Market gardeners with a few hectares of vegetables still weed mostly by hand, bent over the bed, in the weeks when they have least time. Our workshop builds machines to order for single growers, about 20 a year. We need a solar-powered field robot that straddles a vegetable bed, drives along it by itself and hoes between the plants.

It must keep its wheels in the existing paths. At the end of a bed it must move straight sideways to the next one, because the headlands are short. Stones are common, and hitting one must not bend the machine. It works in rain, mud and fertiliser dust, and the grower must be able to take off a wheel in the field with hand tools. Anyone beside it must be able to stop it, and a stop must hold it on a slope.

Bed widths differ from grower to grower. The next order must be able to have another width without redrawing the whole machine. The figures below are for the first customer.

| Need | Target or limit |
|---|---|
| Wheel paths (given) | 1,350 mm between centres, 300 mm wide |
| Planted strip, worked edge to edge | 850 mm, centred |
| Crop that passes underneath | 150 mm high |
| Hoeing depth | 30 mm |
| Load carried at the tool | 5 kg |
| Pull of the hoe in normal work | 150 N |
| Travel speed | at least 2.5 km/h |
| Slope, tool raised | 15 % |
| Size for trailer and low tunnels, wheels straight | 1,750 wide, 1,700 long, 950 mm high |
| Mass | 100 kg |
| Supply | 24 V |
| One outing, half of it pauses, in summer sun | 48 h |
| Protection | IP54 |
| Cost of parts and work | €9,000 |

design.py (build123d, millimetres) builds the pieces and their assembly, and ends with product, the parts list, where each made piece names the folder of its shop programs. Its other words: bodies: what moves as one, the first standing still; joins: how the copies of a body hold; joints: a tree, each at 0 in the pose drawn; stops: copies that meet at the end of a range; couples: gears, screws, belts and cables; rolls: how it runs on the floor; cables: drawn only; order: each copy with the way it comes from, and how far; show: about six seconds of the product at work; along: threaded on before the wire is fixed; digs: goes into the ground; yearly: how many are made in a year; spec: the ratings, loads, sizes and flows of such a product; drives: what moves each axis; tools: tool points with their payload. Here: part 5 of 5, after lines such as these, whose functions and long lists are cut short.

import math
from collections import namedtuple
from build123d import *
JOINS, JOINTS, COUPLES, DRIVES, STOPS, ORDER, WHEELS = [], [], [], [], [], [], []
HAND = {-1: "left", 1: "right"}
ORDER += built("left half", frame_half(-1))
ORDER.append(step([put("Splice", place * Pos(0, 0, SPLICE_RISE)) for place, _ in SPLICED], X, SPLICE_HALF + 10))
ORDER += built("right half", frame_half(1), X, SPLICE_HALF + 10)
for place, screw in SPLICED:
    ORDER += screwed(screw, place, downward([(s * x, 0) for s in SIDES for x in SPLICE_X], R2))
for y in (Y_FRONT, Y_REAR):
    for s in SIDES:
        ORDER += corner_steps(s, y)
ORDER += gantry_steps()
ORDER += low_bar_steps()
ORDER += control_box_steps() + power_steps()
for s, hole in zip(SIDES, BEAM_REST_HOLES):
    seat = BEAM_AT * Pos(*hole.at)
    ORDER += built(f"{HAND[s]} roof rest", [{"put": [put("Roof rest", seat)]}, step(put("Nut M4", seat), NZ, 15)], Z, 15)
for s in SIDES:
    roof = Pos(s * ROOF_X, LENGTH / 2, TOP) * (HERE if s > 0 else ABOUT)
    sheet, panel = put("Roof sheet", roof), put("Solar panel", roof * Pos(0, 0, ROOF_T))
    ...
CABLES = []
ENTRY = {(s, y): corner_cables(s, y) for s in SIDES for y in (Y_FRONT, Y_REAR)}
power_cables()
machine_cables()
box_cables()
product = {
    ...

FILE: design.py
    # Sources: the panels in series, 36 V 5.6 A, through the panel switch to the charger; the charger through its 20 A fuse to the batteries in series, 25.6 V 100 Ah.
    #   The 40 A fuse and the isolator stand behind both: with the isolator open every rail is dead, and the batteries still charge. All returns meet on the fuse box's minus bar.
    # Drive rail, 24 V 30 A (the drivers allow 40 A together for seconds), behind the contactor: five 15 A ways of the fuse box, each by 2 x 1.5 mm2 to one driver's XT30 plug, 12 A peak.
    # Logic rail, 24 V 3 A, from the isolator through the 5 A fuse: control loom (4 x 0.75 mm2) to the supervisor, and on with the CAN bus to every driver. It has no way to the drive rail.
    # 5 V 5 A from the supervisor's converter: the computer (2.5 A) and, each by its own USB lead, the three cameras (0.75 A); 5 V from each driver for its sensors.
    # Corner drivers (a loom each, to the corner's junction box): three half bridges for the wheel motor (4.4 A, 7.5 A peak), two for the steering motor (1.5 A, 4 A peak),
    #   the brake's output (0.2 A), and inputs for the Hall sensors, the angle sensor and the winding's thermistor, by which the current is cut back from 100 deg C.
    # Tool driver (tool loom): two half bridges each for the traverse and the lift motor (3 A, 6 A peak), inputs for encoders and limit switches.
    # Supervisor: the start and stop buttons and the two emergency stops, in series, work its relay, which feeds the contactor's coil (control loom) and, along the bus, the four brake coils;
    #   a stop cuts drives and brakes alike, whatever the controllers do. It also switches the lamp. The antenna's lead goes to the computer.
    "cables": CABLES,
    "order": ORDER,
    "show": [{"move": {"traverse": -350}, "seconds": 1}, {"move": {"lift": -138}, "seconds": 0.8}, {"move": {"roll": 400, "traverse": 350}, "seconds": 2},
             {"move": {"lift": 100}, "seconds": 0.8}, {"move": {"traverse": 0, **{f"{end} {hand} steering": 90 for end in ("front", "rear") for hand in HAND.values()}}, "seconds": 1.6}],
    "spec": {"grams": 100000, "volts": 24, "ip": 54, "run_hours": 48},
}
